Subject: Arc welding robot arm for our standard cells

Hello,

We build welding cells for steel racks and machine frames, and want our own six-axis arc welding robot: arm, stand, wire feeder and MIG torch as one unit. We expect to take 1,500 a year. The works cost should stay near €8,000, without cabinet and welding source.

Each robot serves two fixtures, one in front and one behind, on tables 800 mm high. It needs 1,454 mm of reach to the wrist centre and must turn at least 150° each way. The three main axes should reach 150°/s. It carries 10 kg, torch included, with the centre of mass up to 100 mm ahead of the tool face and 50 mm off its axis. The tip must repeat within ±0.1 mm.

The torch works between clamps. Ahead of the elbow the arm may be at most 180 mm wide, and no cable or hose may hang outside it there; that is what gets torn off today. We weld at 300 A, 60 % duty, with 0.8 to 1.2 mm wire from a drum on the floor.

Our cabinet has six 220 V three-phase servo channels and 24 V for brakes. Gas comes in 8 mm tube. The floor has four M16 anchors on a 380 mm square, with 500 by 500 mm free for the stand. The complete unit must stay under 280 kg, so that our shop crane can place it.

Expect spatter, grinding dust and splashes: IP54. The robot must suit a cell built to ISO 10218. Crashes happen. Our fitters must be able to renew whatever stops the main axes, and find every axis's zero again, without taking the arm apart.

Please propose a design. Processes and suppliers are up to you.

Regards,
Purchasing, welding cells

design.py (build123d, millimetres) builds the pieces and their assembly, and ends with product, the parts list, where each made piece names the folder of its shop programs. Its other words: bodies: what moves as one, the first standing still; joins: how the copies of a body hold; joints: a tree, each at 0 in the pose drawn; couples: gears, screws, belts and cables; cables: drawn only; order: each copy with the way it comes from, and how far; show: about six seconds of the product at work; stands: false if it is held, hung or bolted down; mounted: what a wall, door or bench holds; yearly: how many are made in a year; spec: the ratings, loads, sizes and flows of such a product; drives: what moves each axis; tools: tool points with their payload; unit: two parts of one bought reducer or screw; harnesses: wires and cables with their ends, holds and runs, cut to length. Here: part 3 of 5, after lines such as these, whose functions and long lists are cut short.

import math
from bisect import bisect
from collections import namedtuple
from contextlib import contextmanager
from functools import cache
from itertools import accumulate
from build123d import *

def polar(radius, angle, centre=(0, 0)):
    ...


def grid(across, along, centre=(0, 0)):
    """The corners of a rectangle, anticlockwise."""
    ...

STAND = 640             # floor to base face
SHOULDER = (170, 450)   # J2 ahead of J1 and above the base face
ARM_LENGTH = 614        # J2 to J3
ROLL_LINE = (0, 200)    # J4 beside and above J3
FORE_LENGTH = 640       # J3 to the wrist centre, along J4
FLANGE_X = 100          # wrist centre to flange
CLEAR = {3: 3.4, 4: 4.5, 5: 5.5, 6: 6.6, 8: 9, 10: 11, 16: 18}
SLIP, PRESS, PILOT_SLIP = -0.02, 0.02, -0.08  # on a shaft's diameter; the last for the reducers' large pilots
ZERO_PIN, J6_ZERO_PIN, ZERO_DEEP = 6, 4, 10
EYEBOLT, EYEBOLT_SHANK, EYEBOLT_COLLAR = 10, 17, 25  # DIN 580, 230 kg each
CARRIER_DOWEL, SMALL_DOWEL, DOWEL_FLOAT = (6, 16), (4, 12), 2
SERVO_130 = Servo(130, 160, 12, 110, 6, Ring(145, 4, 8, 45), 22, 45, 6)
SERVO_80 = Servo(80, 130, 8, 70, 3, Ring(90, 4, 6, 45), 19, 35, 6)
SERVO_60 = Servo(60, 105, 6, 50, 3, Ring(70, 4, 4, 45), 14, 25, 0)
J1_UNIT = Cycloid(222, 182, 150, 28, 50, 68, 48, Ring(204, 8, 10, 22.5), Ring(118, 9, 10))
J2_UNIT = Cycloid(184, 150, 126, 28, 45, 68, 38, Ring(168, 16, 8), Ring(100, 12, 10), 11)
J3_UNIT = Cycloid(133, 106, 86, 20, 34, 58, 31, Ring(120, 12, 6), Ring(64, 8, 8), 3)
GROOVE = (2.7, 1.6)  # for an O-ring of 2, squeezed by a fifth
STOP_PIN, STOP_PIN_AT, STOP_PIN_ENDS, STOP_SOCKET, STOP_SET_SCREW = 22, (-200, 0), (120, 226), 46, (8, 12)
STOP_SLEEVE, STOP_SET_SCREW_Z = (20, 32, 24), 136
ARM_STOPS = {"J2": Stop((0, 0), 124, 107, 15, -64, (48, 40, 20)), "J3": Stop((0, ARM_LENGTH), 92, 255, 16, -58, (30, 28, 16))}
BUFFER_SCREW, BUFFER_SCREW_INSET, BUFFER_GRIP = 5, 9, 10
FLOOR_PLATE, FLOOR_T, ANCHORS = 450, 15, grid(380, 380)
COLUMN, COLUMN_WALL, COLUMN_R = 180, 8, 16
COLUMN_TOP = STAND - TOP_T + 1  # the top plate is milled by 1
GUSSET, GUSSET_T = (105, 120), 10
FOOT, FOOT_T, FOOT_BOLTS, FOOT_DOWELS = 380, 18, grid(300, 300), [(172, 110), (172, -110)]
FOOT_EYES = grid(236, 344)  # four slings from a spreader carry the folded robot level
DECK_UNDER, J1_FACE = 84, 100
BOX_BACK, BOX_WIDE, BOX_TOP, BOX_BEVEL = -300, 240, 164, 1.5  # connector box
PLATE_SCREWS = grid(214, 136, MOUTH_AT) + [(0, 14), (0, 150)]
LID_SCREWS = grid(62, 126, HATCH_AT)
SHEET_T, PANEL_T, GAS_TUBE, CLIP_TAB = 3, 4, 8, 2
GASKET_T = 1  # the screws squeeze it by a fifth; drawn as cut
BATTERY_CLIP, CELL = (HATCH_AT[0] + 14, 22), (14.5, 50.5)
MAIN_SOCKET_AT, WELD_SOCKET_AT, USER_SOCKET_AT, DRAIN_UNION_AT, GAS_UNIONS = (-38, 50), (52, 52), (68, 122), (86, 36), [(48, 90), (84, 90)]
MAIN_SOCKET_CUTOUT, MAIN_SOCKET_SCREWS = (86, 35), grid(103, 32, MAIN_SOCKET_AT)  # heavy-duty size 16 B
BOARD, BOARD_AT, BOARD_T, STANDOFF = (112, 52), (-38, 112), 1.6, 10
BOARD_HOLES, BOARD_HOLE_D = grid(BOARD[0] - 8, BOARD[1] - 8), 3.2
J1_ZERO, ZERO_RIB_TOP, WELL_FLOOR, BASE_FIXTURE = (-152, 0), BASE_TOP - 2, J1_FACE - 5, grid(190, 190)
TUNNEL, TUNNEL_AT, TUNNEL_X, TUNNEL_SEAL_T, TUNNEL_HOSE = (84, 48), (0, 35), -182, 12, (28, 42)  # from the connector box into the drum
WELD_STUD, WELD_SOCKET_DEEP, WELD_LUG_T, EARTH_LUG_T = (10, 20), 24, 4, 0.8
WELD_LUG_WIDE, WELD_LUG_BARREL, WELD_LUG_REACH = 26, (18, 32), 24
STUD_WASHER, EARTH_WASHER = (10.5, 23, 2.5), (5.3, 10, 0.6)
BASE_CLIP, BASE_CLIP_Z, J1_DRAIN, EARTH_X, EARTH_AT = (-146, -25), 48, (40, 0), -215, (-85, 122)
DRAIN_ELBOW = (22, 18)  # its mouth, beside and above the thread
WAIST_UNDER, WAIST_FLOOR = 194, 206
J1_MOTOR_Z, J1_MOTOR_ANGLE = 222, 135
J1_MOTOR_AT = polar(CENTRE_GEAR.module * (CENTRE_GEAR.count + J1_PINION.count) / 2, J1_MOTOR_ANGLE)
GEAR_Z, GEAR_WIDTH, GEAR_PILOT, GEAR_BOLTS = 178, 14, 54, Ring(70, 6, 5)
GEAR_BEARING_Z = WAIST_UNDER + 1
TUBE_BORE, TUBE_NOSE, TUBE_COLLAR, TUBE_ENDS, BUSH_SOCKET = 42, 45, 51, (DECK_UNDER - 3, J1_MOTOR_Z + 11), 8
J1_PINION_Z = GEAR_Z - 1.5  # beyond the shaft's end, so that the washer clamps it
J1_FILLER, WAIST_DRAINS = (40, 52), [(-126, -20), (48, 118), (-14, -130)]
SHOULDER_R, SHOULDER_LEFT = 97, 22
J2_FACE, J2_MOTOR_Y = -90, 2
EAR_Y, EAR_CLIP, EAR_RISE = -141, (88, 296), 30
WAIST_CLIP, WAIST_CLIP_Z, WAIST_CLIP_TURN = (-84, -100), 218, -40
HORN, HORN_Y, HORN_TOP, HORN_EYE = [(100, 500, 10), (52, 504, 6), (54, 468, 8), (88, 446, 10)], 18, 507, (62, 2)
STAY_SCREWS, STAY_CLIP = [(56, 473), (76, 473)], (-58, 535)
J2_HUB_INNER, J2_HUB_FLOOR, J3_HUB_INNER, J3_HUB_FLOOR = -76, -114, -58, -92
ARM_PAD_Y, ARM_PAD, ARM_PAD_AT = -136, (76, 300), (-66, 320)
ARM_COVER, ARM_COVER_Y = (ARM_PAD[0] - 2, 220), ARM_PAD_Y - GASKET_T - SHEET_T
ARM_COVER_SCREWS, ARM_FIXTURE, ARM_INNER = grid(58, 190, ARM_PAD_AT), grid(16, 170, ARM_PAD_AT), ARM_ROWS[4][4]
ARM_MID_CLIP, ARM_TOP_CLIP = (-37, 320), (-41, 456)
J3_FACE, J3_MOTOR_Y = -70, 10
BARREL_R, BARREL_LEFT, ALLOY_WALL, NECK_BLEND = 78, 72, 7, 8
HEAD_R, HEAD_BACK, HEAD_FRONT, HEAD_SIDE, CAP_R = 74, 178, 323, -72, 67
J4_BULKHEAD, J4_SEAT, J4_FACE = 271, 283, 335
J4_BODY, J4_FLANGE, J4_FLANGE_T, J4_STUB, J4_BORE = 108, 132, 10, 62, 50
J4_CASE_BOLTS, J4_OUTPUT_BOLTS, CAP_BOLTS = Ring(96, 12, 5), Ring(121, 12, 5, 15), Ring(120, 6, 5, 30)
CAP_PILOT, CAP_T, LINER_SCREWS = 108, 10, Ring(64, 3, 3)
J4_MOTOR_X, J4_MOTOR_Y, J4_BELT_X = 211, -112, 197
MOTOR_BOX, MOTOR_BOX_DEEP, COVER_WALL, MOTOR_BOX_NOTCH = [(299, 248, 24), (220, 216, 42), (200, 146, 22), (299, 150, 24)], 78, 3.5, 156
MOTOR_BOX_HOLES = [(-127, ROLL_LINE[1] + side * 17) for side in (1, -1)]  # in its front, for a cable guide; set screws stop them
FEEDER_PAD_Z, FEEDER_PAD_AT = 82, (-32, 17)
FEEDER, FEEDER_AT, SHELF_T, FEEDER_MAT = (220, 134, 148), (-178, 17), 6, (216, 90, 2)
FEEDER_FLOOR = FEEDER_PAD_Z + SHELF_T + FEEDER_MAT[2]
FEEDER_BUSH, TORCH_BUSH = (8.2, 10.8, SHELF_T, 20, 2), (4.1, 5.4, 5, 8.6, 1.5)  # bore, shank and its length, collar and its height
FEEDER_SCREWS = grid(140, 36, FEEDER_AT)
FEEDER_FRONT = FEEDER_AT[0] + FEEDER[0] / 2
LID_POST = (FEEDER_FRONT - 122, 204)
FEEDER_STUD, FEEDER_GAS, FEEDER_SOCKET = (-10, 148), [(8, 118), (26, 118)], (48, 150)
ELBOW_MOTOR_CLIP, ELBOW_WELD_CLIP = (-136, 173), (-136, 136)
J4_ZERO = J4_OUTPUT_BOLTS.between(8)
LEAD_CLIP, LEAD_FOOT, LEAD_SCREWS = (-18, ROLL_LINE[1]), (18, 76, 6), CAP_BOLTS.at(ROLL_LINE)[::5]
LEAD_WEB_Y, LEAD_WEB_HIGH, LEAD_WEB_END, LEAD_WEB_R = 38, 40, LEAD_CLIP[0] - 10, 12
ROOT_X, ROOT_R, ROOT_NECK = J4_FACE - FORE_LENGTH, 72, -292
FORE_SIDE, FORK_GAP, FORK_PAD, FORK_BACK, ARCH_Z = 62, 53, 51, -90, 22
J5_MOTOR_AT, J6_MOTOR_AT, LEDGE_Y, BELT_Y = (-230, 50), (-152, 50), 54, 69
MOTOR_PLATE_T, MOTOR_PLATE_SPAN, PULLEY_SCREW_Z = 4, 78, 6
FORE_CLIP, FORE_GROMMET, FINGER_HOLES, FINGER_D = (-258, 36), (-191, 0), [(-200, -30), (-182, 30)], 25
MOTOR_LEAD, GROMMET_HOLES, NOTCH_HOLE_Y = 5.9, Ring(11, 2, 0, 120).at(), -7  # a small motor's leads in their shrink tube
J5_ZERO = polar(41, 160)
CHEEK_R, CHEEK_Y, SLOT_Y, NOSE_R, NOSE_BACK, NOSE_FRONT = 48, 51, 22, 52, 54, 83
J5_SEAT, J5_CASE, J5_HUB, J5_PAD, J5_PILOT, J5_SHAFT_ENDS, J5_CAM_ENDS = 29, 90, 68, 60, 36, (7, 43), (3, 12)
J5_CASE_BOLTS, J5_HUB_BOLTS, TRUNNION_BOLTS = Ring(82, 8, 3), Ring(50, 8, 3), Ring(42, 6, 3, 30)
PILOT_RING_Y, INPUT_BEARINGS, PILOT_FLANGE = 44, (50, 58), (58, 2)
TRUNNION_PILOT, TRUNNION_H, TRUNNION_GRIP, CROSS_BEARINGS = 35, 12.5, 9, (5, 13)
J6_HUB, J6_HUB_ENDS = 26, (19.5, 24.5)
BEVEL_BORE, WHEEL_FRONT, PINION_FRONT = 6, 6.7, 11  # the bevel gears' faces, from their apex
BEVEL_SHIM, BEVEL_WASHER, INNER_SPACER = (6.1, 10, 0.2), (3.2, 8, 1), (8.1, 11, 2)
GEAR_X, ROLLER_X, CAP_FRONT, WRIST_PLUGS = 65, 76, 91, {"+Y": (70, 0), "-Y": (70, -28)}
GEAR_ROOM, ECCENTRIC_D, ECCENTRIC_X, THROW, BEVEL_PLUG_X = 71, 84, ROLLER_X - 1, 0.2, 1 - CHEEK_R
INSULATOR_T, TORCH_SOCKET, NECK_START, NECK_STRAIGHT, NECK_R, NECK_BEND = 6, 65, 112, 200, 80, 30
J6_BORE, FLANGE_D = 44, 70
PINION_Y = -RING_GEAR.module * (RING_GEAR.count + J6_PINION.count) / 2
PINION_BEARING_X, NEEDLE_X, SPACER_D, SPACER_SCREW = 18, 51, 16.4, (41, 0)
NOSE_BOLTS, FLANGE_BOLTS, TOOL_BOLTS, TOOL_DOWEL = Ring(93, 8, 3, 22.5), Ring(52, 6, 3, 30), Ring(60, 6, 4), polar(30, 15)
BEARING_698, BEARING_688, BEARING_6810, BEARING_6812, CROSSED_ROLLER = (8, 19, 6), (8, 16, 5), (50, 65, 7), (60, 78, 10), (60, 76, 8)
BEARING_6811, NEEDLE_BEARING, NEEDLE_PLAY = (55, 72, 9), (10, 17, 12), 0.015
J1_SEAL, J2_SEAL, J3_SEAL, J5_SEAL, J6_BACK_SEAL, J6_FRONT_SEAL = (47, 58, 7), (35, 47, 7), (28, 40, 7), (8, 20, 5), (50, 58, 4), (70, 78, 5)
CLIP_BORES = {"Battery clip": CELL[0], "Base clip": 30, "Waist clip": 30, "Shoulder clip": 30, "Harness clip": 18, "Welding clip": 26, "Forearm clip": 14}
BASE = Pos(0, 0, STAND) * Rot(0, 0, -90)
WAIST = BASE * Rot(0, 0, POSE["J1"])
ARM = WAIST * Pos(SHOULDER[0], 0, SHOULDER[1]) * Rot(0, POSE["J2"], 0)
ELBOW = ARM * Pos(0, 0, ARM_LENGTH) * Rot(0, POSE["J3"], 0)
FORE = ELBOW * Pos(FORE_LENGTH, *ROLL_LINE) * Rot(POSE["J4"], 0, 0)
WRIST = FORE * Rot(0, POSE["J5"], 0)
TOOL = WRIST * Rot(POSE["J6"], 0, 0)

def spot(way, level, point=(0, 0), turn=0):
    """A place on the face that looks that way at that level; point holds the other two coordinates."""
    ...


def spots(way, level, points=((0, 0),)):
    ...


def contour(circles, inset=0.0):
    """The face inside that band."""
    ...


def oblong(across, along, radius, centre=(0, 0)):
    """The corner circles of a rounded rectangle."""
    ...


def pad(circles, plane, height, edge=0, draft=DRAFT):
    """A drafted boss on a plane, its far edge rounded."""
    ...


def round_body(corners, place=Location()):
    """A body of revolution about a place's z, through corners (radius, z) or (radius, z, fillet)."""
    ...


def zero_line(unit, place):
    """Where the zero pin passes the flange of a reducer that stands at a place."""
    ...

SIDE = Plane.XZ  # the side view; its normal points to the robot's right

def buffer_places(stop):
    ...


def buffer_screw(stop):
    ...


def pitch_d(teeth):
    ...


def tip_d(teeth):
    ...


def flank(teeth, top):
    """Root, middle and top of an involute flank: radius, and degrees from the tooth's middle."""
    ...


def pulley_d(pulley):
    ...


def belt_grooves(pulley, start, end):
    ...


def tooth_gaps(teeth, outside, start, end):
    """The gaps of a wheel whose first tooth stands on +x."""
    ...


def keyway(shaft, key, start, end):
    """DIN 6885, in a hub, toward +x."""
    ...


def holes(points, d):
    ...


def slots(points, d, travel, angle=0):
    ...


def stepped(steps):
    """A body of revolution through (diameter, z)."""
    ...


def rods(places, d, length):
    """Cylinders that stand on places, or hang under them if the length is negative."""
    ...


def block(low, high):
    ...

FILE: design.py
def servo_sockets(servo):
    """Each socket's mouth, the way out and the way along its pins: power and encoder, or one for both on the small motors."""
    if servo.key:
        return [((servo.size / 2 + 12, -14, servo.length - back), (0, -1, 0), (0, 0, 1)) for back in (39, 12)]
    return [((servo.size / 2 + 4.5, 0, servo.length - 10), (0, 0, -1), (0, 1, 0))]


def servo_stack(servo):
    """Where the stator and the brake end."""
    return round(0.6 * servo.length), servo.length - (26 if servo.key else 20)


def servo_section(servo):
    with BuildSketch() as section:
        Rectangle(servo.size, servo.size)
        Circle(0.61 * servo.size, mode=Mode.INTERSECT)
        for angle in (45, 135, 225, 315):
            slots([polar(servo.bolts.circle / 2 + 5, angle)], 2 * servo.bolts.thread + 1, 10, angle)
    return section.sketch


def make_servo_stator(servo):
    """Flange face on z = 0, shaft toward -z."""
    end = servo_stack(servo)[0]
    with BuildPart() as stator:
        with BuildSketch():
            Rectangle(servo.size, servo.size)
            Circle(servo.bolts.circle / 2 + 0.9 * servo.bolts.thread, mode=Mode.INTERSECT)
            holes(servo.bolts.at(), CLEAR[servo.bolts.thread])
        extrude(amount=servo.flange)
        extrude(servo_section(servo), end)
        add(rods(spots("+Z", 0), servo.pilot + (PILOT_SLIP if servo.pilot > 100 else SLIP), -servo.spigot))
        gap, journal = 0.5 * servo.size + 1, servo.shaft + 3.1
        add(stepped([(0, -10), (journal, -10), (journal, servo.flange), (gap, servo.flange), (gap, end - 6), (journal, end - 6), (journal, end), (0, end)]), mode=Mode.SUBTRACT)
    return stator.part


def make_servo_brake(servo):
    start, end = servo_stack(servo)
    with BuildPart() as brake:
        extrude(Pos(0, 0, start) * servo_section(servo), end - start)
        if servo.key:
            (x, y, z), *_ = servo_sockets(servo)[0]
            add(block((x - 14, y, z - 12), (x + 12, -y, z + 12)))
        add(rods(spots("+Z", start), servo.shaft + 3.1, end - start) + rods(spots("+Z", start), 0.6 * servo.size + 1, 4.4), mode=Mode.SUBTRACT)
    return brake.part


def make_servo_encoder(servo):
    start, (x, y, z) = servo_stack(servo)[1], servo_sockets(servo)[-1][0]
    with BuildPart() as encoder:
        add(stepped([(0, start), (0.86 * servo.size, start), (0.84 * servo.size, servo.length, servo.size / 14), (0, servo.length)]))
        add(block((10, y, z - 10), (x + 10, -y, z + 10)) if servo.key else block((10, -11, z), (x + 4.5, 11, z + 9)))
        add(rods(spots("+Z", start), servo.shaft + 3.1, 9), mode=Mode.SUBTRACT)
    return encoder.part


def key_outline(servo):
    """The sketch of a DIN 6885 A key at the bottom of its slot."""
    return Plane.YZ.offset(servo.shaft / 2 - 3.5) * contour([(0, 5 - servo.reach, servo.key / 2), (0, -servo.spigot - 8, servo.key / 2)])


def make_servo_rotor(servo):
    (brake, encoder), journal, collar = servo_stack(servo), servo.shaft + 3, -servo.spigot - 2
    magnets, disc = 0.5 * servo.size, 0.6 * servo.size
    with BuildPart() as rotor:
        add(stepped([(0, -servo.reach), (servo.shaft + SLIP, -servo.reach), (servo.shaft + SLIP, collar), (journal, collar), (journal, servo.flange + 0.2),
                     (magnets, servo.flange + 0.2), (magnets, brake - 6.2), (journal, brake - 6.2), (journal, brake + 0.2), (disc, brake + 0.2),
                     (disc, brake + 4.2), (journal, brake + 4.2), (journal, encoder + 8), (0, encoder + 8)]))
        if servo.key:
            extrude(key_outline(servo), servo.key, dir=(1, 0, 0), mode=Mode.SUBTRACT)
            add(rods(spots("+Z", -servo.reach), 5, 14), mode=Mode.SUBTRACT)
        else:
            add(block((servo.shaft / 2 - 0.5, -5, -servo.reach), (10, 5, collar - 0.5)), mode=Mode.SUBTRACT)
    return rotor.part


def make_key(servo):
    with BuildPart() as key:
        extrude(key_outline(servo), servo.key, dir=(1, 0, 0))
    return key.part


def make_cycloid_case(unit):
    """The carrier's face is z = 0, the motor lies toward +z. Needles, discs and the two main bearings are drawn as one collar"""
    pilot, bore, collar, groove = unit.pilot + PILOT_SLIP, unit.carrier + 0.1, unit.pilot - 10, unit.flange_to + 4
    with BuildPart() as case:
        add(stepped([(bore, 4 if unit is not J1_UNIT else 8), (pilot, 4 if unit is not J1_UNIT else 8), (pilot, unit.flange_from), (unit.outside, unit.flange_from),
                     (unit.outside, unit.flange_to), (pilot, unit.flange_to), *o_ring_groove(unit.pilot, groove), (pilot, unit.height), (bore, unit.height),
                     (bore, unit.height - 12), (collar, unit.height - 12), (collar, 16), (bore, 16)]))
        add(rods(spots("+Z", 0, unit.case_bolts.at()), CLEAR[unit.case_bolts.thread], unit.height), mode=Mode.SUBTRACT)
        if unit.zero_gap is not None:
            add(rods([zero_line(unit, Location())], CLEAR[ZERO_PIN], unit.height), mode=Mode.SUBTRACT)
    return case.part


def make_cycloid_carrier(unit):
    carrier, collar, bolts = unit.carrier + PILOT_SLIP, unit.pilot - 10.1, unit.carrier_bolts
    with BuildPart() as shaft:
        add(stepped([(unit.bore, 0), (carrier, 0), (carrier, 16.05), (collar, 16.05), (collar, unit.height - 12.05), (carrier, unit.height - 12.05),
                     (carrier, unit.height - 2), (unit.bore, unit.height - 2)]))
        add(rods(spots("+Z", 0, bolts.at()), bolts.thread, 2 * bolts.thread), mode=Mode.SUBTRACT)
        add(rods(spots("+Z", 0, [bolts.dowel()]), CARRIER_DOWEL[0], CARRIER_DOWEL[1] / 2 + 1), mode=Mode.SUBTRACT)
        if unit is J1_UNIT:
            add(stepped([(0, 49.9), (88.1, 49.9), (88.1, 58.1), (82.1, 58.1), (82.1, 70), (0, 70)]), mode=Mode.SUBTRACT)
            add(rods(spots("+Z", 0, [J1_DRAIN]), 6, 52), mode=Mode.SUBTRACT)
    return shaft.part


def make_j1_input_hub():
    top = GEAR_Z - J1_FACE
    with BuildPart() as hub:
        add(stepped([(48, 50), (88, 50), (88, 58), (82, 58), (82, top), (GEAR_PILOT + SLIP, top), (GEAR_PILOT + SLIP, top + 6), (48, top + 6)]))
        add(rods(spots("+Z", top, GEAR_BOLTS.at()), GEAR_BOLTS.thread, -11), mode=Mode.SUBTRACT)
    return hub.part


def make_input_gear(servo, seal, length, teeth):
    """Comes with the reducer; drawn in the motor's frame, keyed to its shaft and drawn on by an axial screw."""
    mouth, tip, stem = -servo.spigot - 3, -servo.reach, tip_d(teeth)
    with BuildPart() as gear:
        add(stepped([(9.5, -length), (stem, -length), (stem, tip - 6), (seal[0], tip - 6), (seal[0], mouth), (servo.shaft, mouth), (servo.shaft, tip),
                     (CLEAR[5], tip), (CLEAR[5], tip - 15), (9.5, tip - 15)]))
        add([keyway(servo.shaft, servo.key, tip, mouth), *tooth_gaps(teeth, stem, -length, 12 - length)], mode=Mode.SUBTRACT)
    return gear.part


def make_j4_case():
    """Circular spline and the outer ring of the crossed roller bearing; z = 0 lies on the elbow's bulkhead."""
    body, top = J4_BODY + PILOT_SLIP, J4_FACE - J4_FLANGE_T - J4_SEAT - 0.5
    with BuildPart() as case:
        add(stepped([(66.1, 0), (body, 0), *o_ring_groove(J4_BODY, 24), (body, top), (90.1, top), (90.1, 34.05), (98.1, 34.05), (98.1, 21.95), (82.1, 21.95), (82.1, 5.9), (66.1, 5.9)]))
        add(rods(spots("+Z", 0, J4_CASE_BOLTS.at()), 5, 11), mode=Mode.SUBTRACT)
    return case.part


def make_j4_output():
    """Flexspline, inner ring and output flange."""
    face, flange = J4_FACE - J4_SEAT, J4_FLANGE + PILOT_SLIP
    with BuildPart() as output:
        add(stepped([(80.1, 6), (82, 6), (82, 22), (98, 22), (98, 34), (90, 34), (90, face - J4_FLANGE_T), (flange, face - J4_FLANGE_T), (flange, face),
                     (66.1, face), (66.1, face - 8), (80.1, face - 8)]))
        add(rods(spots("+Z", face, J4_OUTPUT_BOLTS.at()), CLEAR[5], -J4_FLANGE_T), mode=Mode.SUBTRACT)
        add(rods(spots("+Z", face, [J4_OUTPUT_BOLTS.dowel()]), SMALL_DOWEL[0], -J4_FLANGE_T), mode=Mode.SUBTRACT)
        add(rods(spots("+Z", face, [J4_ZERO]), CLEAR[ZERO_PIN], -J4_FLANGE_T), mode=Mode.SUBTRACT)
    return output.part


def make_j4_wave_generator():
    end = J4_FACE - J4_SEAT - 2
    with BuildPart() as generator:
        add(stepped([(56, -14), (J4_STUB + SLIP, -14), (J4_STUB + SLIP, -1), (66, -1), (66, 6), (80, 6), (80, 18), (66, 18), (66, end), (56, end)]))
        add([Rot(0, 0, turn) * block((J4_STUB / 2 - 0.5, -8, -14), (40, 8, -3)) for turn in (0, 180)], mode=Mode.SUBTRACT)
    return generator.part


def make_j5_case():
    """Flexspline and outer ring, which turn with the wrist; z = 0 lies on the floor of their seat."""
    with BuildPart() as case:
        add(stepped([(0, 0), (J5_CASE + SLIP, 0), (J5_CASE + SLIP, 10), (J5_HUB + 0.1, 10), (J5_HUB + 0.1, 8.05), (74.1, 8.05), (74.1, 2.95),
                     (51, 2.95), (51, J5_CAM_ENDS[1]), (50.1, J5_CAM_ENDS[1]), (50.1, 2), (0, 2)]))
        add(rods(spots("+Z", 0, J5_CASE_BOLTS.at()), CLEAR[3], 10), mode=Mode.SUBTRACT)
    return case.part

def make_j5_hub():
    """Circular spline and inner ring, fast to the fork."""
    face, floor, roof = FORK_PAD - J5_SEAT, PILOT_RING_Y - J5_SEAT - 0.5, J5_CAM_ENDS[1] + 1
    with BuildPart() as hub:
        add(stepped([(51.1, 3), (74, 3), (74, 8), (J5_HUB, 8), (J5_HUB, face), (J5_PILOT, face), (J5_PILOT, floor), (9, floor), (9, roof), (51.1, roof)]))
        add(rods(spots("+Z", face, J5_HUB_BOLTS.at()), 3, -7), mode=Mode.SUBTRACT)
    return hub.part


def make_j5_wave_generator():
    """The input shaft holds it 1 clear of the case and of the hub."""
    low, top = J5_CAM_ENDS
    with BuildPart() as generator:
        add(stepped([(3, low), (16, low), (16, 6), (50, 6), (50, top), (9, top), (7, top - 1), (3, top - 1)]))
        add(rods(spots("+Z", J5_SHAFT_ENDS[0]), BEARING_698[0], top)[0].cut(block((3.5, -4, 0), (5, 4, 20))), mode=Mode.SUBTRACT)  # D bore
    return generator.part


def make_motor_pulley(size, servo, width, hub):
    """A stock flanged pulley about its belt's middle; the set screw lies in the hub, or between the teeth if there is none."""
    outside, rim, half = pulley_d(size), round(pulley_d(size) + 4), width / 2
    with BuildPart() as pulley:
        add(stepped([(servo.shaft, -half - 1), (rim, -half - 1), (rim, -half), (outside, -half), (outside, half), (rim, half), (rim, half + 1 + hub), (servo.shaft, half + 1 + hub)]))
        add(belt_grooves(size, -half, half), mode=Mode.SUBTRACT)
        add(rods(spots("+X", 0, [(0, PULLEY_SCREW_Z if hub else 0)]), 3 if hub else 4, rim), mode=Mode.SUBTRACT)
    return pulley.part


def make_driven_pulley(size, bore, start, end, screw_z=None):
    """A stock pulley without flanges, bored to order; z = 0 is its belt's middle."""
    with BuildPart() as pulley:
        add(stepped([(bore, start), (pulley_d(size), start), (pulley_d(size), end), (bore, end)]))
        add(belt_grooves(size, start, end), mode=Mode.SUBTRACT)
        if screw_z is not None:
            add(rods(spots("+X", 0, [(0, screw_z)]), 3, pulley_d(size)), mode=Mode.SUBTRACT)
    return pulley.part


def make_belt(driven, driver, motor, width, thickness):
    """Round a pulley at the origin and the motor's; the belt's own teeth are left off"""
    wheels = [(0, 0, pulley_d(driven) / 2), (*motor, pulley_d(driver) / 2)]
    with BuildPart() as belt:
        with BuildSketch():
            add(contour(wheels, -thickness))
            add(contour(wheels), mode=Mode.SUBTRACT)
        extrude(amount=width / 2, both=True)
    return belt.part


def make_bevel(teeth, mate, front, back):
    """A straight bevel gear with a D bore; its cone's apex is the origin, and its hub runs from z = front to back."""
    cone, reach, toe = math.atan2(teeth.count, mate.count), math.hypot(pitch_d(teeth), pitch_d(mate)) / 2, 0.68
    virtual = teeth._replace(count=teeth.count / math.cos(cone))
    heel = lambda above: (reach * math.sin(cone) + above * math.cos(cone), reach * math.cos(cone) - above * math.sin(cone))
    tip, rim = heel(teeth.module * (1 + teeth.shift)), heel(-teeth.module * (1.25 - teeth.shift) - 0.7)
    side = [(*heel(r - pitch_d(virtual) / 2), angle / math.cos(cone)) for r, angle in flank(virtual, tip_d(virtual) / 2 + 0.05)]
    step, hub = 360 / teeth.count, BEVEL_SHIM[1] / 2
    corners = [Vector(*polar(r, a), z) for r, z, a in (*side, (*heel(2 * teeth.module), step / 2), *((r, z, step - a) for r, z, a in side[::-1]))]
    middle = Vector(*polar(math.sin(cone), step / 2), math.cos(cone))
    gap = Solid.make_loft([Wire.make_polygon([c * (f * reach / c.dot(middle)) for c in corners]) for f in (toe - 0.05, 1.05)], ruled=True)
    web = [(hub, rim[1] + 3)] if rim[1] + 3 < back else []
    with BuildPart() as gear:
        add(round_body([(0, front), (toe * rim[0], front), (toe * tip[0], toe * tip[1]), tip, rim, *web, (hub, back), (0, back)]))
        add([Rot(0, 0, k * step) * gap for k in range(teeth.count)], mode=Mode.SUBTRACT)
        add(Solid.make_cylinder(BEVEL_BORE / 2, back).cut(block((BEVEL_BORE / 2 - 0.5, -5, 0), (5, 5, back))), mode=Mode.SUBTRACT)
    return gear.part


def make_race(bearing, outer):
    bore, outside, width = bearing
    split = bore + (outside - bore) * (0.45 if bearing is CROSSED_ROLLER else 0.33)
    with BuildPart() as race:
        with BuildSketch():
            Circle(outside / 2 if outer else split / 2)
            holes([(0, 0)], split + 0.06 if outer else bore)
        extrude(amount=width)
        if bearing in (BEARING_698, BEARING_6810, BEARING_6811, BEARING_6812):  # the outer ring slides in its seat, and hangs on the balls; they are drawn as one collar
            play = 0.03 * outer
            add(Pos(0, 0, width / 3 - play) * make_sleeve(split - 1, split + 4 + 2 * play, width / 3 + 2 * play), mode=Mode.SUBTRACT if outer else Mode.ADD)
    return race.part


def make_lip_seal(seal):
    shaft, outside, width = seal
    with BuildPart() as ring:
        add(stepped([(shaft + 2, 0), (outside, 0), (outside, width), (outside - 2, width), (outside - 2, 1.2), (shaft + 3.5, 1.2), (shaft + 2.5, width - 1), (shaft, width - 1), (shaft, width - 1.6)]))
    return ring.part


def o_ring_groove(pilot, z):
    rim, floor, half = pilot + PILOT_SLIP, pilot - 2 * GROOVE[1], GROOVE[0] / 2
    return [(rim, z - half), (floor, z - half), (floor, z + half), (rim, z + half)]


def ring_for(pilot):
    """The bore of the O-ring in a pilot's groove, a little stretched."""
    return pilot - 3.5


def make_o_ring(bore):
    with BuildPart() as ring:
        Torus(bore / 2 + 1, 1)
    return ring.part


def make_drain_elbow():
    reach, height = DRAIN_ELBOW
    with BuildPart() as elbow:
        add([stepped([(0, -8), (8, -8), (8, 0), (13, 0), (13, height), (0, height)]), *rods(spots("+X", -7, [(0, height)]), 14, reach + 7)])
        add(rods(spots("+Z", -8), 5, height + 8) + rods(spots("+X", -3, [(0, height)]), GAS_TUBE, reach + 3), mode=Mode.SUBTRACT)
    return elbow.part


def make_tube_bush():
    """Pushed over an end of the cable tube, which it leaves its full bore and gives a round mouth."""
    tube = TUBE_NOSE - 4 * PRESS
    with BuildPart() as bush:
        add(stepped([(tube, -BUSH_SOCKET), (TUBE_COLLAR, -BUSH_SOCKET), (TUBE_COLLAR, 4.5), (TUBE_BORE, 4.5, 4), (TUBE_BORE, 0), (tube, 0)]))
    return bush.part


def make_insulating_bush(size, cup=0):
    """Its collar bears on z = 0; a cup stands round the screw's head."""
    bore, shank, length, collar, height = size
    rim = [(collar, height + cup), (collar - 1.4, height + cup), (collar - 1.4, height)] if cup else [(collar, height)]
    with BuildPart() as bush:
        add(stepped([(bore, -length), (shank, -length), (shank, 0), (collar, 0), *rim, (bore, height)]))
    return bush.part


def make_notch_grommet():
    """Slit; its lips take the motor cover's wall between them."""
    with BuildPart() as grommet:
        add([block((-6.5, -14, -7), (6, 0, 7)), block((-6.5, -16, -9), (-4.5, 0, 9)), block((4, -16, -9), (6, 0, 9))])
        add(rods(spots("+X", -7, [(NOTCH_HOLE_Y, 0)]), MOTOR_LEAD, 14), mode=Mode.SUBTRACT)
    return grommet.part


def clip_eye(bore):
    """The middle of a P-clip's loop, from its screw; the bundle runs along x."""
    return 0, bore / 2 + 10, bore / 2 + 2


@cache
def make_clip(bore):
    _, y, z = clip_eye(bore)
    with BuildPart() as clip:
        with BuildSketch(Plane.YZ):
            with Locations((y, z)):
                Circle(z)
            with Locations((-7, 0)):
                Rectangle(y + 7, CLIP_TAB, align=Align.MIN)
            holes([(y, z)], bore)
        extrude(amount=7.5, both=True)
        Hole(CLEAR[6] / 2)
    return clip.part


def make_grommet():
    """Slit to each of its two holes, which close on the wrist motors' leads as it is pushed in; the plugs pass its hole in the forearm first."""
    with BuildPart() as grommet:
        add(stepped([(0, -2), (FINGER_D + 5, -2, 1), (FINGER_D + 5, 0), (FINGER_D, 0), (FINGER_D, 7), (0, 7)]))
        add(rods(spots("+Z", -2, GROMMET_HOLES), MOTOR_LEAD, 9), mode=Mode.SUBTRACT)
    return grommet.part


def make_buffer(stop):
    """Its screw only keeps it on its seat; the rib behind it takes the blow."""
    long, thick, high = stop.block
    with BuildPart() as buffer:
        with BuildSketch():
            RectangleRounded(long, thick, 3)
        extrude(amount=high)
        with Locations(buffer_screw(stop) * Pos(0, 0, high)):
            CounterBoreHole(CLEAR[BUFFER_SCREW] / 2, BUFFER_SCREW, high - BUFFER_GRIP)
    return buffer.part


def make_eyebolt():
    """DIN 580; its collar bears on z = 0."""
    with BuildPart() as bolt:
        add(stepped([(0, -EYEBOLT_SHANK), (EYEBOLT, -EYEBOLT_SHANK), (EYEBOLT, 0), (EYEBOLT_COLLAR, 0), (EYEBOLT_COLLAR, 4), (14, 8), (0, 8)]))
        with Locations((0, 0, 23)):
            Torus(17.5, 5, rotation=(90, 0, 0))
    return bolt.part


def make_blanking_plug(d):
    with BuildPart() as plug:
        add(stepped([(0, -2), (d + 5, -2, 1), (d + 5, 0), (d, 0), (d, 7), (d - 4, 7), (d - 4, 0), (0, 0)]))
    return plug.part


def make_battery():
    with BuildPart() as cell:
        Cylinder(CELL[0] / 2, CELL[1], rotation=(0, 90, 0))
    return cell.part


def make_main_socket():
    """Bulkhead housing, size 16 B, on z = 0; its crimp insert reaches through the plate."""
    with BuildPart() as socket:
        with BuildSketch():
            RectangleRounded(113, 43, 4)
            holes(grid(103, 32), CLEAR[4])
        extrude(amount=4)
        with BuildSketch():
            RectangleRounded(93, 43, 5)
        extrude(amount=28)
        add(block((-42, -17, -12), (42, 17, 0)))
        add(block((-42, -17, 14), (42, 17, 28)), mode=Mode.SUBTRACT)
        add(rods(spots("+Y", -27, [(-25, 18), (25, 18)]), 7, 54))
    return socket.part


def make_bulkhead(thread, collar, outside, inside, bore):
    """A round panel fitting whose collar bears on z = 0."""
    with BuildPart() as fitting:
        with BuildSketch():
            RegularPolygon(collar / 2, 6, major_radius=False)
        extrude(amount=5)
        add(stepped([(0, -inside), (thread, -inside), (thread, outside, 1), (0, outside)]))
        add(rods(spots("+Z", outside), bore, -outside - (inside if bore == GAS_TUBE else -2)), mode=Mode.SUBTRACT)
    return fitting.part


def make_welding_socket():
    with BuildPart() as socket:
        add(make_bulkhead(24, 34, 22, WELD_SOCKET_DEEP, 13))
        add(rods(spots("-Z", -WELD_SOCKET_DEEP), *WELD_STUD))
    return socket.part


def make_welding_lug():
    """Its palm lies on z = 0; the barrel, crimped full of copper, stands beside the stud and clear of the spanner."""
    with BuildPart() as lug:
        with BuildSketch():
            add(contour([(0, 0, WELD_LUG_WIDE / 2), (WELD_LUG_REACH, 0, WELD_LUG_BARREL[0] / 2 + 1)]))
            holes([(0, 0)], STUD_WASHER[0])
        extrude(amount=WELD_LUG_T)
        add(rods(spots("+Z", 0, [(WELD_LUG_REACH, 0)]), *WELD_LUG_BARREL))
    return lug.part


def make_terminal_boot():
    """It is stretched by 6 % over the welding lug's barrel, and covers lug, stud and nut from the feeder's face to the cable's sleeve."""
    (barrel, long), reach, wall = WELD_LUG_BARREL, WELD_LUG_REACH, 2.5
    hood, face, roof = [(0, 0, WELD_LUG_WIDE / 2 + 3.5), (reach, 0, barrel / 2 + 5.5)], Plane.XY.offset(-10), WELD_STUD[1] + 11
    with BuildPart() as boot:
        add([pad(hood, face, roof + wall, 0, 0), *rods(spots("+Z", 0, [(reach, 0)]), barrel + 9, long + 10)])
        add(pad([(u, v, r - wall) for u, v, r in hood], face, roof, 0, 0), mode=Mode.SUBTRACT)
        add(rods(spots("+Z", 0, [(reach, 0)]), barrel - 1, long) + rods(spots("+Z", long, [(reach, 0)]), barrel + 3, 10), mode=Mode.SUBTRACT)
    return boot.part


def feeder_shell(wall=0):
    long, wide, high = FEEDER
    return pad(oblong(long - 2 * wall, wide - 2 * wall, 16 - wall, FEEDER_AT), Plane.XY.offset(FEEDER_FLOOR), high - wall, 12 - wall, 0)


def feeder_lid_zone():
    return block((FEEDER_FRONT - 150, FEEDER_AT[1] + 12, ROLL_LINE[1] - 24), (FEEDER_FRONT + 1, 100, 260))


def make_feeder():
    """A four-roll feeder with its motor, encoder and gas valve, in the elbow's frame."""
    floor, side, back = FEEDER_FLOOR, FEEDER_AT[1] - FEEDER[1] / 2, FEEDER_FRONT - FEEDER[0]
    top = floor + FEEDER[2]
    with BuildPart() as feeder:
        add(feeder_shell())
        add(feeder_lid_zone(), mode=Mode.SUBTRACT)
        add([block((x, side, z), (x + 62, side + 3, z + 6)) for x in (back + 34, back + 124) for z in range(floor + 14, floor + 70, 14)], mode=Mode.SUBTRACT)  # vents
        add(pad(oblong(170, 14, 6, (FEEDER_AT[0], floor + 86)), SIDE.offset(-side), -2, 0, 0), mode=Mode.SUBTRACT)
        add([pad(oblong(36, 22, 5, (x, FEEDER_AT[1])), Plane.XY.offset(top), 7, 2) for x in (back + 60, back + 165)])  # latches
        add(rods(spots("+X", FEEDER_FRONT - 5, [ROLL_LINE]), 44, 35) + rods(spots("-X", back + 5, [ROLL_LINE]), 18, 30))  # Euro socket, wire inlet
        with BuildLine(SIDE.offset(-side - 6)) as hose:  # from the gas valve round to the feeder's floor, near its back
            FilletPolyline((back + 14, floor + 36), (back - 72, floor + 36), (back - 72, floor - 34), (back + 30, floor - 34), (back + 30, floor + 2), radius=30)
        sweep(Plane(hose.line @ 0, z_dir=hose.line % 0) * Face(Wire.make_circle(GAS_TUBE / 2)), hose.line)
        for points, d in (([FEEDER_STUD], 22), (FEEDER_GAS, 14), ([FEEDER_SOCKET], 22)):
            add(rods(spots("+X", FEEDER_FRONT - 5, points), d, 15))
        add(rods(spots("+X", FEEDER_FRONT + 10, [FEEDER_STUD]), *WELD_STUD))
        wall, post = FEEDER_AT[1] + 12, FEEDER[1] / 2 - 12 - SHEET_T
        add(rods(spots("+Y", wall, grid(44, 24, (FEEDER_FRONT - 56, ROLL_LINE[1] + 2))), 23, 14) + rods(spots("+Y", wall, [LID_POST]), 14, post))  # feed rolls, lid post
        add(rods(spots("+Z", floor, FEEDER_SCREWS), 8, 15) + rods(spots("-Y", wall + post, [LID_POST]), 6, 12), mode=Mode.SUBTRACT)
    return feeder.part


def make_feeder_lid():
    with BuildPart() as lid:
        add(feeder_shell())
        add(feeder_lid_zone(), mode=Mode.INTERSECT)
        add([feeder_shell(SHEET_T), *rods(spots("+Y", 0, [LID_POST]), CLEAR[6], 100)], mode=Mode.SUBTRACT)
    return lid.part


def make_torch_mount():
    """The collision mount, on z = 0. Insulator, bushes and a ceramic dowel part it from the flange."""
    _, shank, grip, collar, _ = TORCH_BUSH
    with BuildPart() as mount:
        add(stepped([(0, TORCH_SOCKET), (39, TORCH_SOCKET), (39, -4), (J6_BORE - 0.1, -4), (J6_BORE - 0.1, 0), (72, 0), (72, 18), (69, 19), (69, 22), (72, 23), (72, 46, 3),
                     (51, 50), (51, 76, 4), (34, 82), (30, NECK_START, 2), (0, NECK_START)]))
        add(rods(spots("+Z", 0, TOOL_BOLTS.at()), shank + 0.1, grip) + rods(spots("+Z", grip, TOOL_BOLTS.at()), collar + 0.1, 50) + rods(spots("+Z", 0, [TOOL_DOWEL]), 4.1, 5),
            mode=Mode.SUBTRACT)
    return mount.part


def neck_end():
    """Where the bent neck ends, in the neck's own frame."""
    x, z = polar(NECK_R, 180 - NECK_BEND, (NECK_R, NECK_STRAIGHT))
    return Pos(x, 0, z) * Rot(0, NECK_BEND, 0)


def make_torch_neck():
    with BuildPart() as neck:
        with BuildLine(Plane.XZ) as path:
            Line((0, NECK_START), (0, NECK_STRAIGHT))
            CenterArc((NECK_R, NECK_STRAIGHT), NECK_R, 180, -NECK_BEND)
        with BuildSketch(Plane.XY.offset(NECK_START)):
            Circle(9.5)
            holes([(0, 0)], 8)
        sweep(path=path.line)
    return neck.part


def make_gas_nozzle():
    with BuildPart() as nozzle:
        add(stepped([(10, 0), (25, 0), (25, 52), (19, 76), (16, 76), (21, 52), (21, 18), (10, 18)]))
    return nozzle.part


def make_contact_tip():
    with BuildPart() as tip:
        add(stepped([(5, 0), (10, 0), (10, 42), (8, 42), (8, 70), (4, 77), (1.3, 77), (1.3, 38), (5, 38)]))
        add(rods(spots("+X", -6, [(0, 28)]), 3, 12), mode=Mode.SUBTRACT)  # the diffuser's gas holes
    return tip.part


# ---------------------------------------------------------------- standard parts
CAP_HEADS = {3: (5.5, 2.5), 4: (7, 3), 5: (8.5, 4), 6: (10, 5), 8: (13, 6), 10: (16, 8), 16: (24, 14)}  # ISO 4762: head, key
NUTS = {4: (7, 3.2), 6: (10, 5.2), 10: (16, 8.4), 14: (17, 4), 20: (24, 4), 24: (30, 5)}  # across flats, height: ISO 4032, and the panel fittings' lock nuts


@cache
def make_cap_screw(thread, length):
    head, key = CAP_HEADS[thread]
    point = min(0.12 * thread, 0.6)
    with BuildPart() as screw:
        add(stepped([(0, -length), (thread - 2 * point, -length), (thread, point - length), (thread, 0), (head, 0), (head, 0.9 * thread), (head - 0.18 * thread, thread), (0, thread)]))
        with BuildSketch(Plane.XY.offset(thread)):
            RegularPolygon(key / 2, 6, major_radius=False)
        extrude(amount=-0.55 * thread, mode=Mode.SUBTRACT)
    return screw.part


def make_set_screw(thread, length):
    with BuildPart() as screw:
        add(stepped([(0, -length), (0.76 * thread, -length), (thread, 0.12 * thread - length), (thread, 0), (0, 0)]))
        with BuildSketch():
            RegularPolygon(thread / 4, 6, major_radius=False)
        extrude(amount=-thread / 2, mode=Mode.SUBTRACT)
    return screw.part


def make_screw_plug(thread, collar, height):
    with BuildPart() as plug:
        add(stepped([(0, -thread), (thread, -thread), (thread, 0), (collar, 0), (collar, height, 0.5), (0, height)]))
        with BuildSketch(Plane.XY.offset(height)):
            RegularPolygon(thread / 4, 6, major_radius=False)
        extrude(amount=-thread / 2, mode=Mode.SUBTRACT)
    return plug.part


def make_nut(thread):
    with BuildPart() as nut:
        with BuildSketch():
            RegularPolygon(NUTS[thread][0] / 2, 6, major_radius=False)
            holes([(0, 0)], thread)
        extrude(amount=NUTS[thread][1])
    return nut.part


def make_dowel(d, length):
    with BuildPart() as dowel:
        Cylinder(d / 2, length, align=(Align.CENTER, Align.CENTER, Align.MIN))
        chamfer(dowel.edges().filter_by(GeomType.CIRCLE), d / 10)
    return dowel.part


def make_sleeve(bore, outside, length):
    with BuildPart() as sleeve:
        add(stepped([(bore, 0), (outside, 0), (outside, length), (bore, length)]))
    return sleeve.part


# ================================================================ where each copy stands, and with which body it moves
FRAMES = {"base": BASE, "waist": WAIST, "lower arm": ARM, "elbow": ELBOW, "forearm": FORE, "wrist": WRIST, "flange": TOOL,
          "J1 centre gear": WAIST, "J1 rotor": WAIST, "J2 rotor": WAIST, "J3 rotor": ELBOW, "J4 input": ELBOW, "J4 rotor": ELBOW,
          "J5 input": FORE, "J5 rotor": FORE, "J6 rotor": FORE, "J6 cross shaft": WRIST, "J6 pinion": WRIST}


def on(body, *places):
    return [(body, FRAMES[body] * place) for place in places or [Location()]]


def up(z):
    return Pos(0, 0, z)


def round_it(place, way, level, ring):
    """A bolt circle on a unit that stands at a place."""
    return [place * hole for hole in spots(way, level, ring.at())]


J1_PLACE = spot("+Z", J1_FACE)
J2_CASE, J3_CASE = spot("+Y", J2_FACE, SHOULDER), spot("+Y", J3_FACE)
J4_CASE, J5_PLACE, HEAD_PLACE = spot("+X", J4_SEAT, ROLL_LINE), spot("+Y", J5_SEAT), spot("+X", HEAD_BACK, ROLL_LINE)
J1_MOTOR = spot("+Z", J1_MOTOR_Z, J1_MOTOR_AT, J1_MOTOR_ANGLE - 90)
J2_MOTOR, J3_MOTOR = spot("+Y", J2_MOTOR_Y, SHOULDER, 180), spot("+Y", J3_MOTOR_Y)
J4_MOTOR = spot("+X", J4_MOTOR_X, (J4_MOTOR_Y, ROLL_LINE[1]), -90)
J5_MOTOR, J6_MOTOR = spot("-Y", LEDGE_Y, J5_MOTOR_AT), spot("+Y", -LEDGE_Y, J6_MOTOR_AT, 180)
J4_PULLEY_PLACE, WRIST_PULLEY = J4_MOTOR * up(J4_BELT_X - J4_MOTOR_X), up(LEDGE_Y - BELT_Y)
TRUNNION_PLACE, PINION_PLACE, TWIST_LINE = spot("-Y", -CHEEK_Y, turn=180), spot("+X", 0, (PINION_Y, 0), 180), spot("+X", 0)
APEX_PLACE = TRUNNION_PLACE * up(-CHEEK_Y - PINION_Y)
PINION_BACK, WHEEL_BACK = CHEEK_Y + PINION_Y + CROSS_BEARINGS[0] - BEVEL_SHIM[2], PINION_BEARING_X - BEVEL_SHIM[2]
J6_PULLEY_PLACE, J6_PULLEY_END, J6_SCREW_Z = TRUNNION_PLACE * up(BELT_Y - CHEEK_Y), J6_HUB_ENDS[1] + CHEEK_Y - BELT_Y, sum(J6_HUB_ENDS) / 2 + CHEEK_Y - BELT_Y
CARRIERS = [("base", J1_PLACE, J1_UNIT), ("lower arm", spot("+Y", J2_FACE), J2_UNIT), ("lower arm", spot("+Y", J3_FACE, (0, ARM_LENGTH)), J3_UNIT)]
PULLEY_BEARINGS = [TRUNNION_PLACE * up(z) for z in CROSS_BEARINGS]
TORCH_PLACE, NECK_PLACE = (spot("+X", FLANGE_X + INSULATOR_T, turn=angle) for angle in (0, -90))
PANEL_X, LID_Z, COVER_Y = BOX_BACK - GASKET_T - PANEL_T, BOX_TOP + GASKET_T, FORE_SIDE + GASKET_T
BOARD_PLACE, CABLE_PLATE_X = spot("+X", PANEL_X + STANDOFF, BOARD_AT), HEAD_BACK - CAP_T - SHELF_T
SOCKET_STUD_PLACE, FEEDER_STUD_PLACE = spot("+X", PANEL_X + WELD_SOCKET_DEEP, WELD_SOCKET_AT, 190), spot("+X", FEEDER_FRONT + 10, FEEDER_STUD)
SIDES = [Rot(0, 0, angle) for angle in (0, 90, 180, 270)]

PLACES = {
    "Floor plate": on("base", up(-STAND)),
    "Column": on("base", up(FLOOR_T - STAND)),
    "Gusset": on("base", *(side * Pos(COLUMN / 2, way * GUSSET_T / 2, z - STAND) * Rot(way * 90, 0, 0) for way, z in ((1, FLOOR_T), (-1, COLUMN_TOP)) for side in SIDES)),
    "Top plate": on("base", up(COLUMN_TOP - STAND)),
    "Foot dowel": on("base", *spots("+Z", -14, FOOT_DOWELS)),
    "Foot washer": on("base", *spots("+Z", FOOT_T, FOOT_BOLTS)),
    "Base": on("base"),
    "Eyebolt": on("base", *spots("+Z", FOOT_T, FOOT_EYES)),
    "Stop pin": on("base", Pos(*STOP_PIN_AT)),
    "Stop pin set screw": on("base", spot("-X", STOP_PIN_AT[0] - (STOP_PIN + PILOT_SLIP) / 2 - STOP_SET_SCREW[1], (0, STOP_SET_SCREW_Z))),
    "Terminal gasket": on("base", spot("+X", BOX_BACK - GASKET_T)),
    "Terminal plate": on("base", spot("+X", PANEL_X)),
    "Main socket": on("base", spot("-X", PANEL_X, MAIN_SOCKET_AT)),
    "Welding socket": on("base", spot("-X", PANEL_X, WELD_SOCKET_AT)),
    "User socket": on("base", spot("-X", PANEL_X, USER_SOCKET_AT)),
    "Union": on("base", *spots("-X", PANEL_X, [*GAS_UNIONS, DRAIN_UNION_AT])),
    "Union nut": on("base", *spots("+X", PANEL_X + PANEL_T, [*GAS_UNIONS, DRAIN_UNION_AT])),
    "Welding socket nut": on("base", spot("+X", PANEL_X + PANEL_T, WELD_SOCKET_AT)),
    "User socket nut": on("base", spot("+X", PANEL_X + PANEL_T, USER_SOCKET_AT)),
    "Drain stopper": on("base", spot("-X", PANEL_X - 16, DRAIN_UNION_AT)),
    "Drain elbow": on("base", spot("-Z", DECK_UNDER, J1_DRAIN, -120)),
    "Lid gasket": on("base", up(BOX_TOP)),
    "Standoff": on("base", *(BOARD_PLACE * hole for hole in spots("+Z", -STANDOFF, BOARD_HOLES))),
    "Encoder board": on("base", BOARD_PLACE),
    "Battery lid": on("base", up(LID_Z)),
    "Battery clip": on("base", spot("-Z", LID_Z, BATTERY_CLIP, 90)),
    "Battery": on("base", spot("-Z", LID_Z, BATTERY_CLIP, 90) * Pos(clip_eye(CLIP_BORES["Battery clip"]))),
    "Base clip": on("base", spot("-Z", BASE_CLIP_Z, BASE_CLIP, 180)),
    "Tunnel seal": on("base", spot("+X", TUNNEL_X)),
    "Hole plug": on("base", *spots("-Z", WELL_FLOOR, BASE_FIXTURE)) + on("lower arm", *spots("-Y", ARM_INNER, ARM_FIXTURE)),
    "Earth washer": on("base", spot("-X", EARTH_X - EARTH_LUG_T, EARTH_AT)),
    "Welding lug": on("base", SOCKET_STUD_PLACE) + on("elbow", FEEDER_STUD_PLACE),
    "Stud washer": on("base", SOCKET_STUD_PLACE * up(WELD_LUG_T)) + on("elbow", FEEDER_STUD_PLACE * up(WELD_LUG_T)),
    "Stud nut": on("base", SOCKET_STUD_PLACE * up(WELD_LUG_T + STUD_WASHER[2])) + on("elbow", FEEDER_STUD_PLACE * up(WELD_LUG_T + STUD_WASHER[2])),
    "Terminal boot": on("elbow", FEEDER_STUD_PLACE),
    "Carrier dowel": [copy for body, place, unit in CARRIERS for copy in on(body, place * Pos(*unit.carrier_bolts.dowel(), 1 - CARRIER_DOWEL[1] / 2))],
    "J1 lip seal": on("base", up(J1_FACE - J1_SEAL[2])),
    "J1 face O-ring": on("base", up(J1_FACE - GROOVE[1] + 1)),
    "J1 motor O-ring": on("waist", J1_MOTOR * up(-GROOVE[0] / 2)),
    "J2 face O-ring": on("lower arm", spot("+Y", J2_FACE - GROOVE[1] + 1)),
    "J3 face O-ring": on("lower arm", spot("+Y", J3_FACE - GROOVE[1] + 1, (0, ARM_LENGTH))),
    "J2 washer": on("lower arm", *spots("-Y", J2_HUB_FLOOR, J2_UNIT.carrier_bolts.at())),
    "J3 washer": on("lower arm", *spots("-Y", J3_HUB_FLOOR, J3_UNIT.carrier_bolts.at((0, ARM_LENGTH)))),
    "Sealing washer": on("J2 rotor", J2_MOTOR * spot("-Z", -SERVO_130.reach - 15)) + on("J3 rotor", J3_MOTOR * spot("-Z", -SERVO_80.reach - 15)),
    "J1 carrier": on("base", J1_PLACE),
    "J1 case": on("waist", J1_PLACE),
    "J1 O-ring": on("waist", J1_PLACE * up(J1_UNIT.flange_to + 4)),
    "J1 input hub": on("J1 centre gear", J1_PLACE),
    "Centre gear": on("J1 centre gear", up(GEAR_Z)),
    "Gear bearing inner": on("J1 centre gear", up(GEAR_BEARING_Z)),
    "Gear bearing outer": on("waist", up(GEAR_BEARING_Z)),
    "J1 pinion": on("J1 rotor", J1_MOTOR * up(J1_PINION_Z - J1_MOTOR_Z)),
    "Pinion washer": on("J1 rotor", spot("-Z", J1_PINION_Z, J1_MOTOR_AT)),
    "Waist": on("waist"),
    "Cable tube": on("waist", up(J1_MOTOR_Z)),
    "Tube bush": on("waist", up(TUBE_ENDS[1]), spot("-Z", TUBE_ENDS[0])),
    "Harness stay": on("waist", spot("-Y", HORN_Y + SHELF_T)),
    "Waist clip": on("waist", spot("+Z", WAIST_CLIP_Z, WAIST_CLIP, WAIST_CLIP_TURN), spot("-Y", HORN_Y, STAY_CLIP, 180)),
    "Shoulder clip": on("waist", spot("-Y", EAR_Y, EAR_CLIP, EAR_RISE)) + on("lower arm", spot("-Y", ARM_COVER_Y, ARM_MID_CLIP, 90)),
    "J2 case": on("waist", J2_CASE),
    "J2 O-ring": on("waist", J2_CASE * up(J2_UNIT.flange_to + 4)),
    "J2 carrier": on("lower arm", spot("+Y", J2_FACE)),
    "J2 input gear": on("J2 rotor", J2_MOTOR),
    "J2 lip seal": on("waist", spot("-Y", J2_FACE + J2_UNIT.height + 2 + J2_SEAL[2], SHOULDER)),
    "Lower arm": on("lower arm"),
    "Arm gasket": on("lower arm", spot("-Y", ARM_PAD_Y)),
    "Arm cover": on("lower arm", spot("-Y", ARM_PAD_Y - GASKET_T)),
    "Harness clip": on("lower arm", spot("-Y", ARM_PAD_Y, ARM_TOP_CLIP, 90)) + on("elbow", spot("-X", CABLE_PLATE_X, ELBOW_MOTOR_CLIP)),
    "Welding clip": on("elbow", spot("-X", CABLE_PLATE_X, ELBOW_WELD_CLIP)),
    "Clip nut": on("base", spot("-Z", LID_Z - CLIP_TAB, BATTERY_CLIP)) + on("elbow", spot("+Y", LEAD_WEB_Y + SHEET_T, LEAD_CLIP)),
    "Buffer": on("base", spot("-Z", STOP_PIN_ENDS[1], STOP_PIN_AT)),
    **{f"{joint} buffer": on("lower arm", *buffer_places(stop)) for joint, stop in ARM_STOPS.items()},
    "Grease plug": (on("waist", spot("+Z", WAIST_FLOOR, J1_FILLER), spot("+Z", SHOULDER[1] + SHOULDER_R - 3, (SHOULDER[0], J2_FACE + J2_UNIT.height + 2)))
                    + on("lower arm", spot("-Y", J2_HUB_FLOOR), spot("-Y", J3_HUB_FLOOR, (0, ARM_LENGTH)))
                    + on("elbow", spot("-X", 3 - BARREL_R, (J3_FACE + J3_UNIT.height + 2, 0))) + on("wrist", spot("-X", BEVEL_PLUG_X, (PINION_Y, 0)))),
    "J3 case": on("elbow", J3_CASE),
    "J3 O-ring": on("elbow", J3_CASE * up(J3_UNIT.flange_to + 4)),
    "J3 carrier": on("lower arm", spot("+Y", J3_FACE, (0, ARM_LENGTH))),
    "J3 input gear": on("J3 rotor", J3_MOTOR),
    "J3 lip seal": on("elbow", spot("-Y", J3_FACE + J3_UNIT.height + 2 + J3_SEAL[2])),
    "Elbow": on("elbow"),
    "J4 case": on("elbow", J4_CASE),
    "J4 O-ring": on("elbow", J4_CASE * up(24)),
    "J4 output": on("forearm", spot("+X", J4_SEAT - FORE_LENGTH)),
    "J4 wave generator": on("J4 input", J4_CASE),
    "Drive tube": on("J4 input", HEAD_PLACE),
    "J4 pulley": on("J4 input", spot("+X", J4_BELT_X, ROLL_LINE)),
    "J4 dowel": on("forearm", spot("+X", ROOT_X - 1 - SMALL_DOWEL[1] / 2, J4_OUTPUT_BOLTS.dowel())),
    "Tube set screw": on("J4 input", *(J4_CASE * side * spot("+X", J4_STUB / 2 + 3.5, (0, -8)) for side in SIDES[::2])),
    "Tube bearing inner": on("J4 input", HEAD_PLACE * up(-5)),
    "Tube bearing outer": on("elbow", HEAD_PLACE * up(-5)),
    "Elbow cap": on("elbow", HEAD_PLACE),
    "Bore liner": on("elbow", HEAD_PLACE * up(-CAP_T)),
    "Motor bracket": on("elbow"),
    "J4 motor nut": on("elbow", *round_it(J4_MOTOR, "-Z", -SHEET_T, SERVO_60.bolts)),
    "J4 motor pulley": on("J4 rotor", J4_PULLEY_PLACE),
    "J4 pulley set screw": on("J4 rotor", J4_PULLEY_PLACE * spot("+X", SERVO_60.shaft / 2 + 9.5)),
    "J4 belt": on("elbow", spot("+X", J4_BELT_X, ROLL_LINE)),
    "Motor gasket": on("elbow", spot("-Y", HEAD_SIDE)),
    "Motor cover": on("elbow", Pos(0, -GASKET_T, 0)),
    "Motor cover set screw": on("elbow", *(Pos(0, -GASKET_T, 0) * hole for hole in spots("+X", HEAD_FRONT - 1, MOTOR_BOX_HOLES))),

    "Notch grommet": on("elbow", Pos(HEAD_BACK + 2, HEAD_SIDE - GASKET_T, MOTOR_BOX_NOTCH)),
    "Cable plate": on("elbow", spot("+X", CABLE_PLATE_X)),
    "Lead bracket": on("elbow"),
    **{name: on("elbow") for name in ("Feeder bracket", "Feeder", "Feeder lid")},
    "Feeder mat": on("elbow", up(FEEDER_PAD_Z + SHELF_T)),
    "Feeder bush": on("elbow", *spots("-Z", FEEDER_PAD_Z, FEEDER_SCREWS)),
    "Forearm": on("forearm"),
    "Cover gasket": on("forearm", spot("-Y", COVER_Y), spot("-Y", -FORE_SIDE)),
    "Left cover": on("forearm", Pos(0, GASKET_T, 0)),
    "Right cover": on("forearm", Pos(0, -GASKET_T, 0)),
    "Forearm clip": on("forearm", spot("-Z", ARCH_Z + 0.5, FORE_CLIP)) + on("elbow", spot("-Y", LEAD_WEB_Y, LEAD_CLIP)),
    "Grommet": on("forearm", spot("+Z", ARCH_Z, FORE_GROMMET)),
    "Blanking plug": on("forearm", *spots("+Z", ARCH_Z, FINGER_HOLES)),
    "Zero plug": on("forearm", spot("+Y", -FORE_SIDE, J5_ZERO)),
    "Motor plate": on("forearm", J5_MOTOR * up(-MOTOR_PLATE_T), J6_MOTOR * up(-MOTOR_PLATE_T)),
    "Wrist motor pulley": on("J5 rotor", J5_MOTOR * WRIST_PULLEY) + on("J6 rotor", J6_MOTOR * WRIST_PULLEY),
    "Motor pulley set screw": [copy for body, motor in (("J5 rotor", J5_MOTOR), ("J6 rotor", J6_MOTOR)) for copy in on(body, motor * WRIST_PULLEY * spot("+X", 8.5, (0, PULLEY_SCREW_Z)))],
    "J5 belt": on("forearm", spot("-Y", BELT_Y)),
    "J6 belt": on("forearm", spot("-Y", -BELT_Y)),
    "J5 pulley": on("J5 input", spot("+Y", BELT_Y)),
    "J5 pulley set screw": on("J5 input", spot("+X", 8.5, (BELT_Y, 0))),
    "J5 case": on("wrist", J5_PLACE),
    "J5 hub": on("forearm", J5_PLACE),
    "J5 input shaft": on("J5 input", J5_PLACE),
    "J5 wave generator": on("J5 input", J5_PLACE),
    "Pilot ring": on("forearm", spot("+Y", PILOT_RING_Y)),
    "Input bearing inner": on("J5 input", *(spot("+Y", y) for y in INPUT_BEARINGS)),
    "Input bearing outer": on("forearm", *(spot("+Y", y) for y in INPUT_BEARINGS)),
    "Inner spacer": on("J5 input", spot("-Y", INPUT_BEARINGS[1])) + on("J6 cross shaft", PULLEY_BEARINGS[1] * up(-INNER_SPACER[2])),
    "J5 lip seal": on("forearm", spot("-Y", PILOT_RING_Y + J5_SEAL[2])),
    "Wrist housing": on("wrist"),
    "Wrist grease plug": on("wrist", spot("+Y", CHEEK_Y, WRIST_PLUGS["+Y"]), spot("-Y", -CHEEK_Y, WRIST_PLUGS["-Y"])),
    "Trunnion": on("wrist", TRUNNION_PLACE),
    "Support bearing inner": on("wrist", spot("+Y", -FORE_SIDE)),
    "Support bearing outer": on("forearm", spot("+Y", -FORE_SIDE)),
    "Cross shaft": on("J6 cross shaft", TRUNNION_PLACE),
    "J6 pulley": on("J6 cross shaft", J6_PULLEY_PLACE),
    "J6 pulley set screw": on("J6 cross shaft", J6_PULLEY_PLACE * spot("+X", J6_HUB / 2 + 7.5, (0, J6_SCREW_Z))),
    "Pulley bearing inner": on("J6 cross shaft", *PULLEY_BEARINGS),
    "Pulley bearing outer": on("wrist", *PULLEY_BEARINGS),
    "Bevel pinion": on("J6 cross shaft", APEX_PLACE),
    "Bevel shim": on("J6 pinion", PINION_PLACE * up(WHEEL_BACK)) + on("J6 cross shaft", APEX_PLACE * up(PINION_BACK)),
    "Bevel washer": on("J6 pinion", PINION_PLACE * spot("-Z", WHEEL_FRONT)) + on("J6 cross shaft", APEX_PLACE * spot("-Z", PINION_FRONT)),
    "Bevel wheel": on("J6 pinion", PINION_PLACE),
    "J6 pinion": on("J6 pinion", PINION_PLACE),
    "Pinion bearing inner": on("J6 pinion", PINION_PLACE * up(PINION_BEARING_X)),
    "Pinion bearing outer": on("wrist", PINION_PLACE * up(PINION_BEARING_X)),
    "Bearing spacer": on("wrist", PINION_PLACE * up(PINION_BEARING_X + BEARING_688[2])),
    "Needle bearing": on("wrist", PINION_PLACE * up(NEEDLE_X)),
    "Spacer set screw": on("wrist", spot("-Y", PINION_Y - SPACER_D / 2 - 3, SPACER_SCREW)),
    "Eccentric ring": on("wrist", spot("+X", 0, (0, THROW))),
    "Ring gear": on("flange", TWIST_LINE * SIDES[2]),
    "Flange bearing inner": on("flange", spot("+X", ROLLER_X)),
    "Flange bearing outer": on("wrist", spot("+X", ROLLER_X)),
    "J6 back seal": on("wrist", spot("+X", GEAR_X - 8)),
    "J6 front seal": on("wrist", spot("-X", CAP_FRONT)),
    "Bearing cap": on("wrist", TWIST_LINE),
    "Tool flange": on("flange", TWIST_LINE),
    "Tool dowel": on("flange", spot("+X", FLANGE_X - 8, TOOL_DOWEL)),
    "Torch insulator": on("flange", spot("+X", FLANGE_X)),
    "Torch mount": on("flange", TORCH_PLACE),
    "Torch bush": on("flange", *round_it(TORCH_PLACE, "+Z", TORCH_BUSH[2], TOOL_BOLTS)),
    "Torch neck": on("flange", NECK_PLACE),
    **{name: on("flange", NECK_PLACE * neck_end()) for name in ("Gas nozzle", "Contact tip")},
    **{f"Main motor {part}": on("waist", J1_MOTOR, J2_MOTOR) for part in ("stator", "brake", "encoder")},
    **{f"J3 motor {part}": on("elbow", J3_MOTOR) for part in ("stator", "brake", "encoder")},
    **{f"J4 motor {part}": on("elbow", J4_MOTOR) for part in ("stator", "brake", "encoder")},
    **{f"Wrist motor {part}": on("forearm", J5_MOTOR, J6_MOTOR) for part in ("stator", "brake", "encoder")},
    **{f"Main motor {part}": on("J1 rotor", J1_MOTOR) + on("J2 rotor", J2_MOTOR) for part in ("rotor", "key")},
    **{f"J3 motor {part}": on("J3 rotor", J3_MOTOR) for part in ("rotor", "key")},
    "J4 motor rotor": on("J4 rotor", J4_MOTOR),
    "Wrist motor rotor": on("J5 rotor", J5_MOTOR) + on("J6 rotor", J6_MOTOR),
}


def on_tab(name, *numbers):
    """The screws of P-clips."""
    return [(body, place * up(CLIP_TAB)) for body, place in (PLACES[name][k - 1] for k in numbers)]


def on_washers(name, thickness):
    return [(body, place * up(thickness)) for body, place in PLACES[name]]


# Cap screws of class 12.9: thread, length, places. They go in with thread locker, as do set screws and nuts; what carries current has a lock washer instead.
SCREWS = {
    "Foot bolt": (16, 40, on("base", *spots("+Z", FOOT_T + 3, FOOT_BOLTS))),
    "Terminal screw": (5, 12, on("base", *spots("-X", PANEL_X, PLATE_SCREWS))),
    "Socket screw": (4, 8, on("base", *spots("-X", PANEL_X - 4, MAIN_SOCKET_SCREWS))),
    "Board screw": (3, 8, on("base", *(BOARD_PLACE * hole for hole in spots("+Z", BOARD_T, BOARD_HOLES)))),
    "Lid screw": (5, 10, on("base", *spots("+Z", LID_Z + SHEET_T, LID_SCREWS))),
    "Battery clip screw": (6, 12, on("base", spot("+Z", LID_Z + SHEET_T, BATTERY_CLIP))),
    "Earth screw": (5, 10, on_washers("Earth washer", EARTH_WASHER[2])),  # on the earth wire's ring, over bare metal
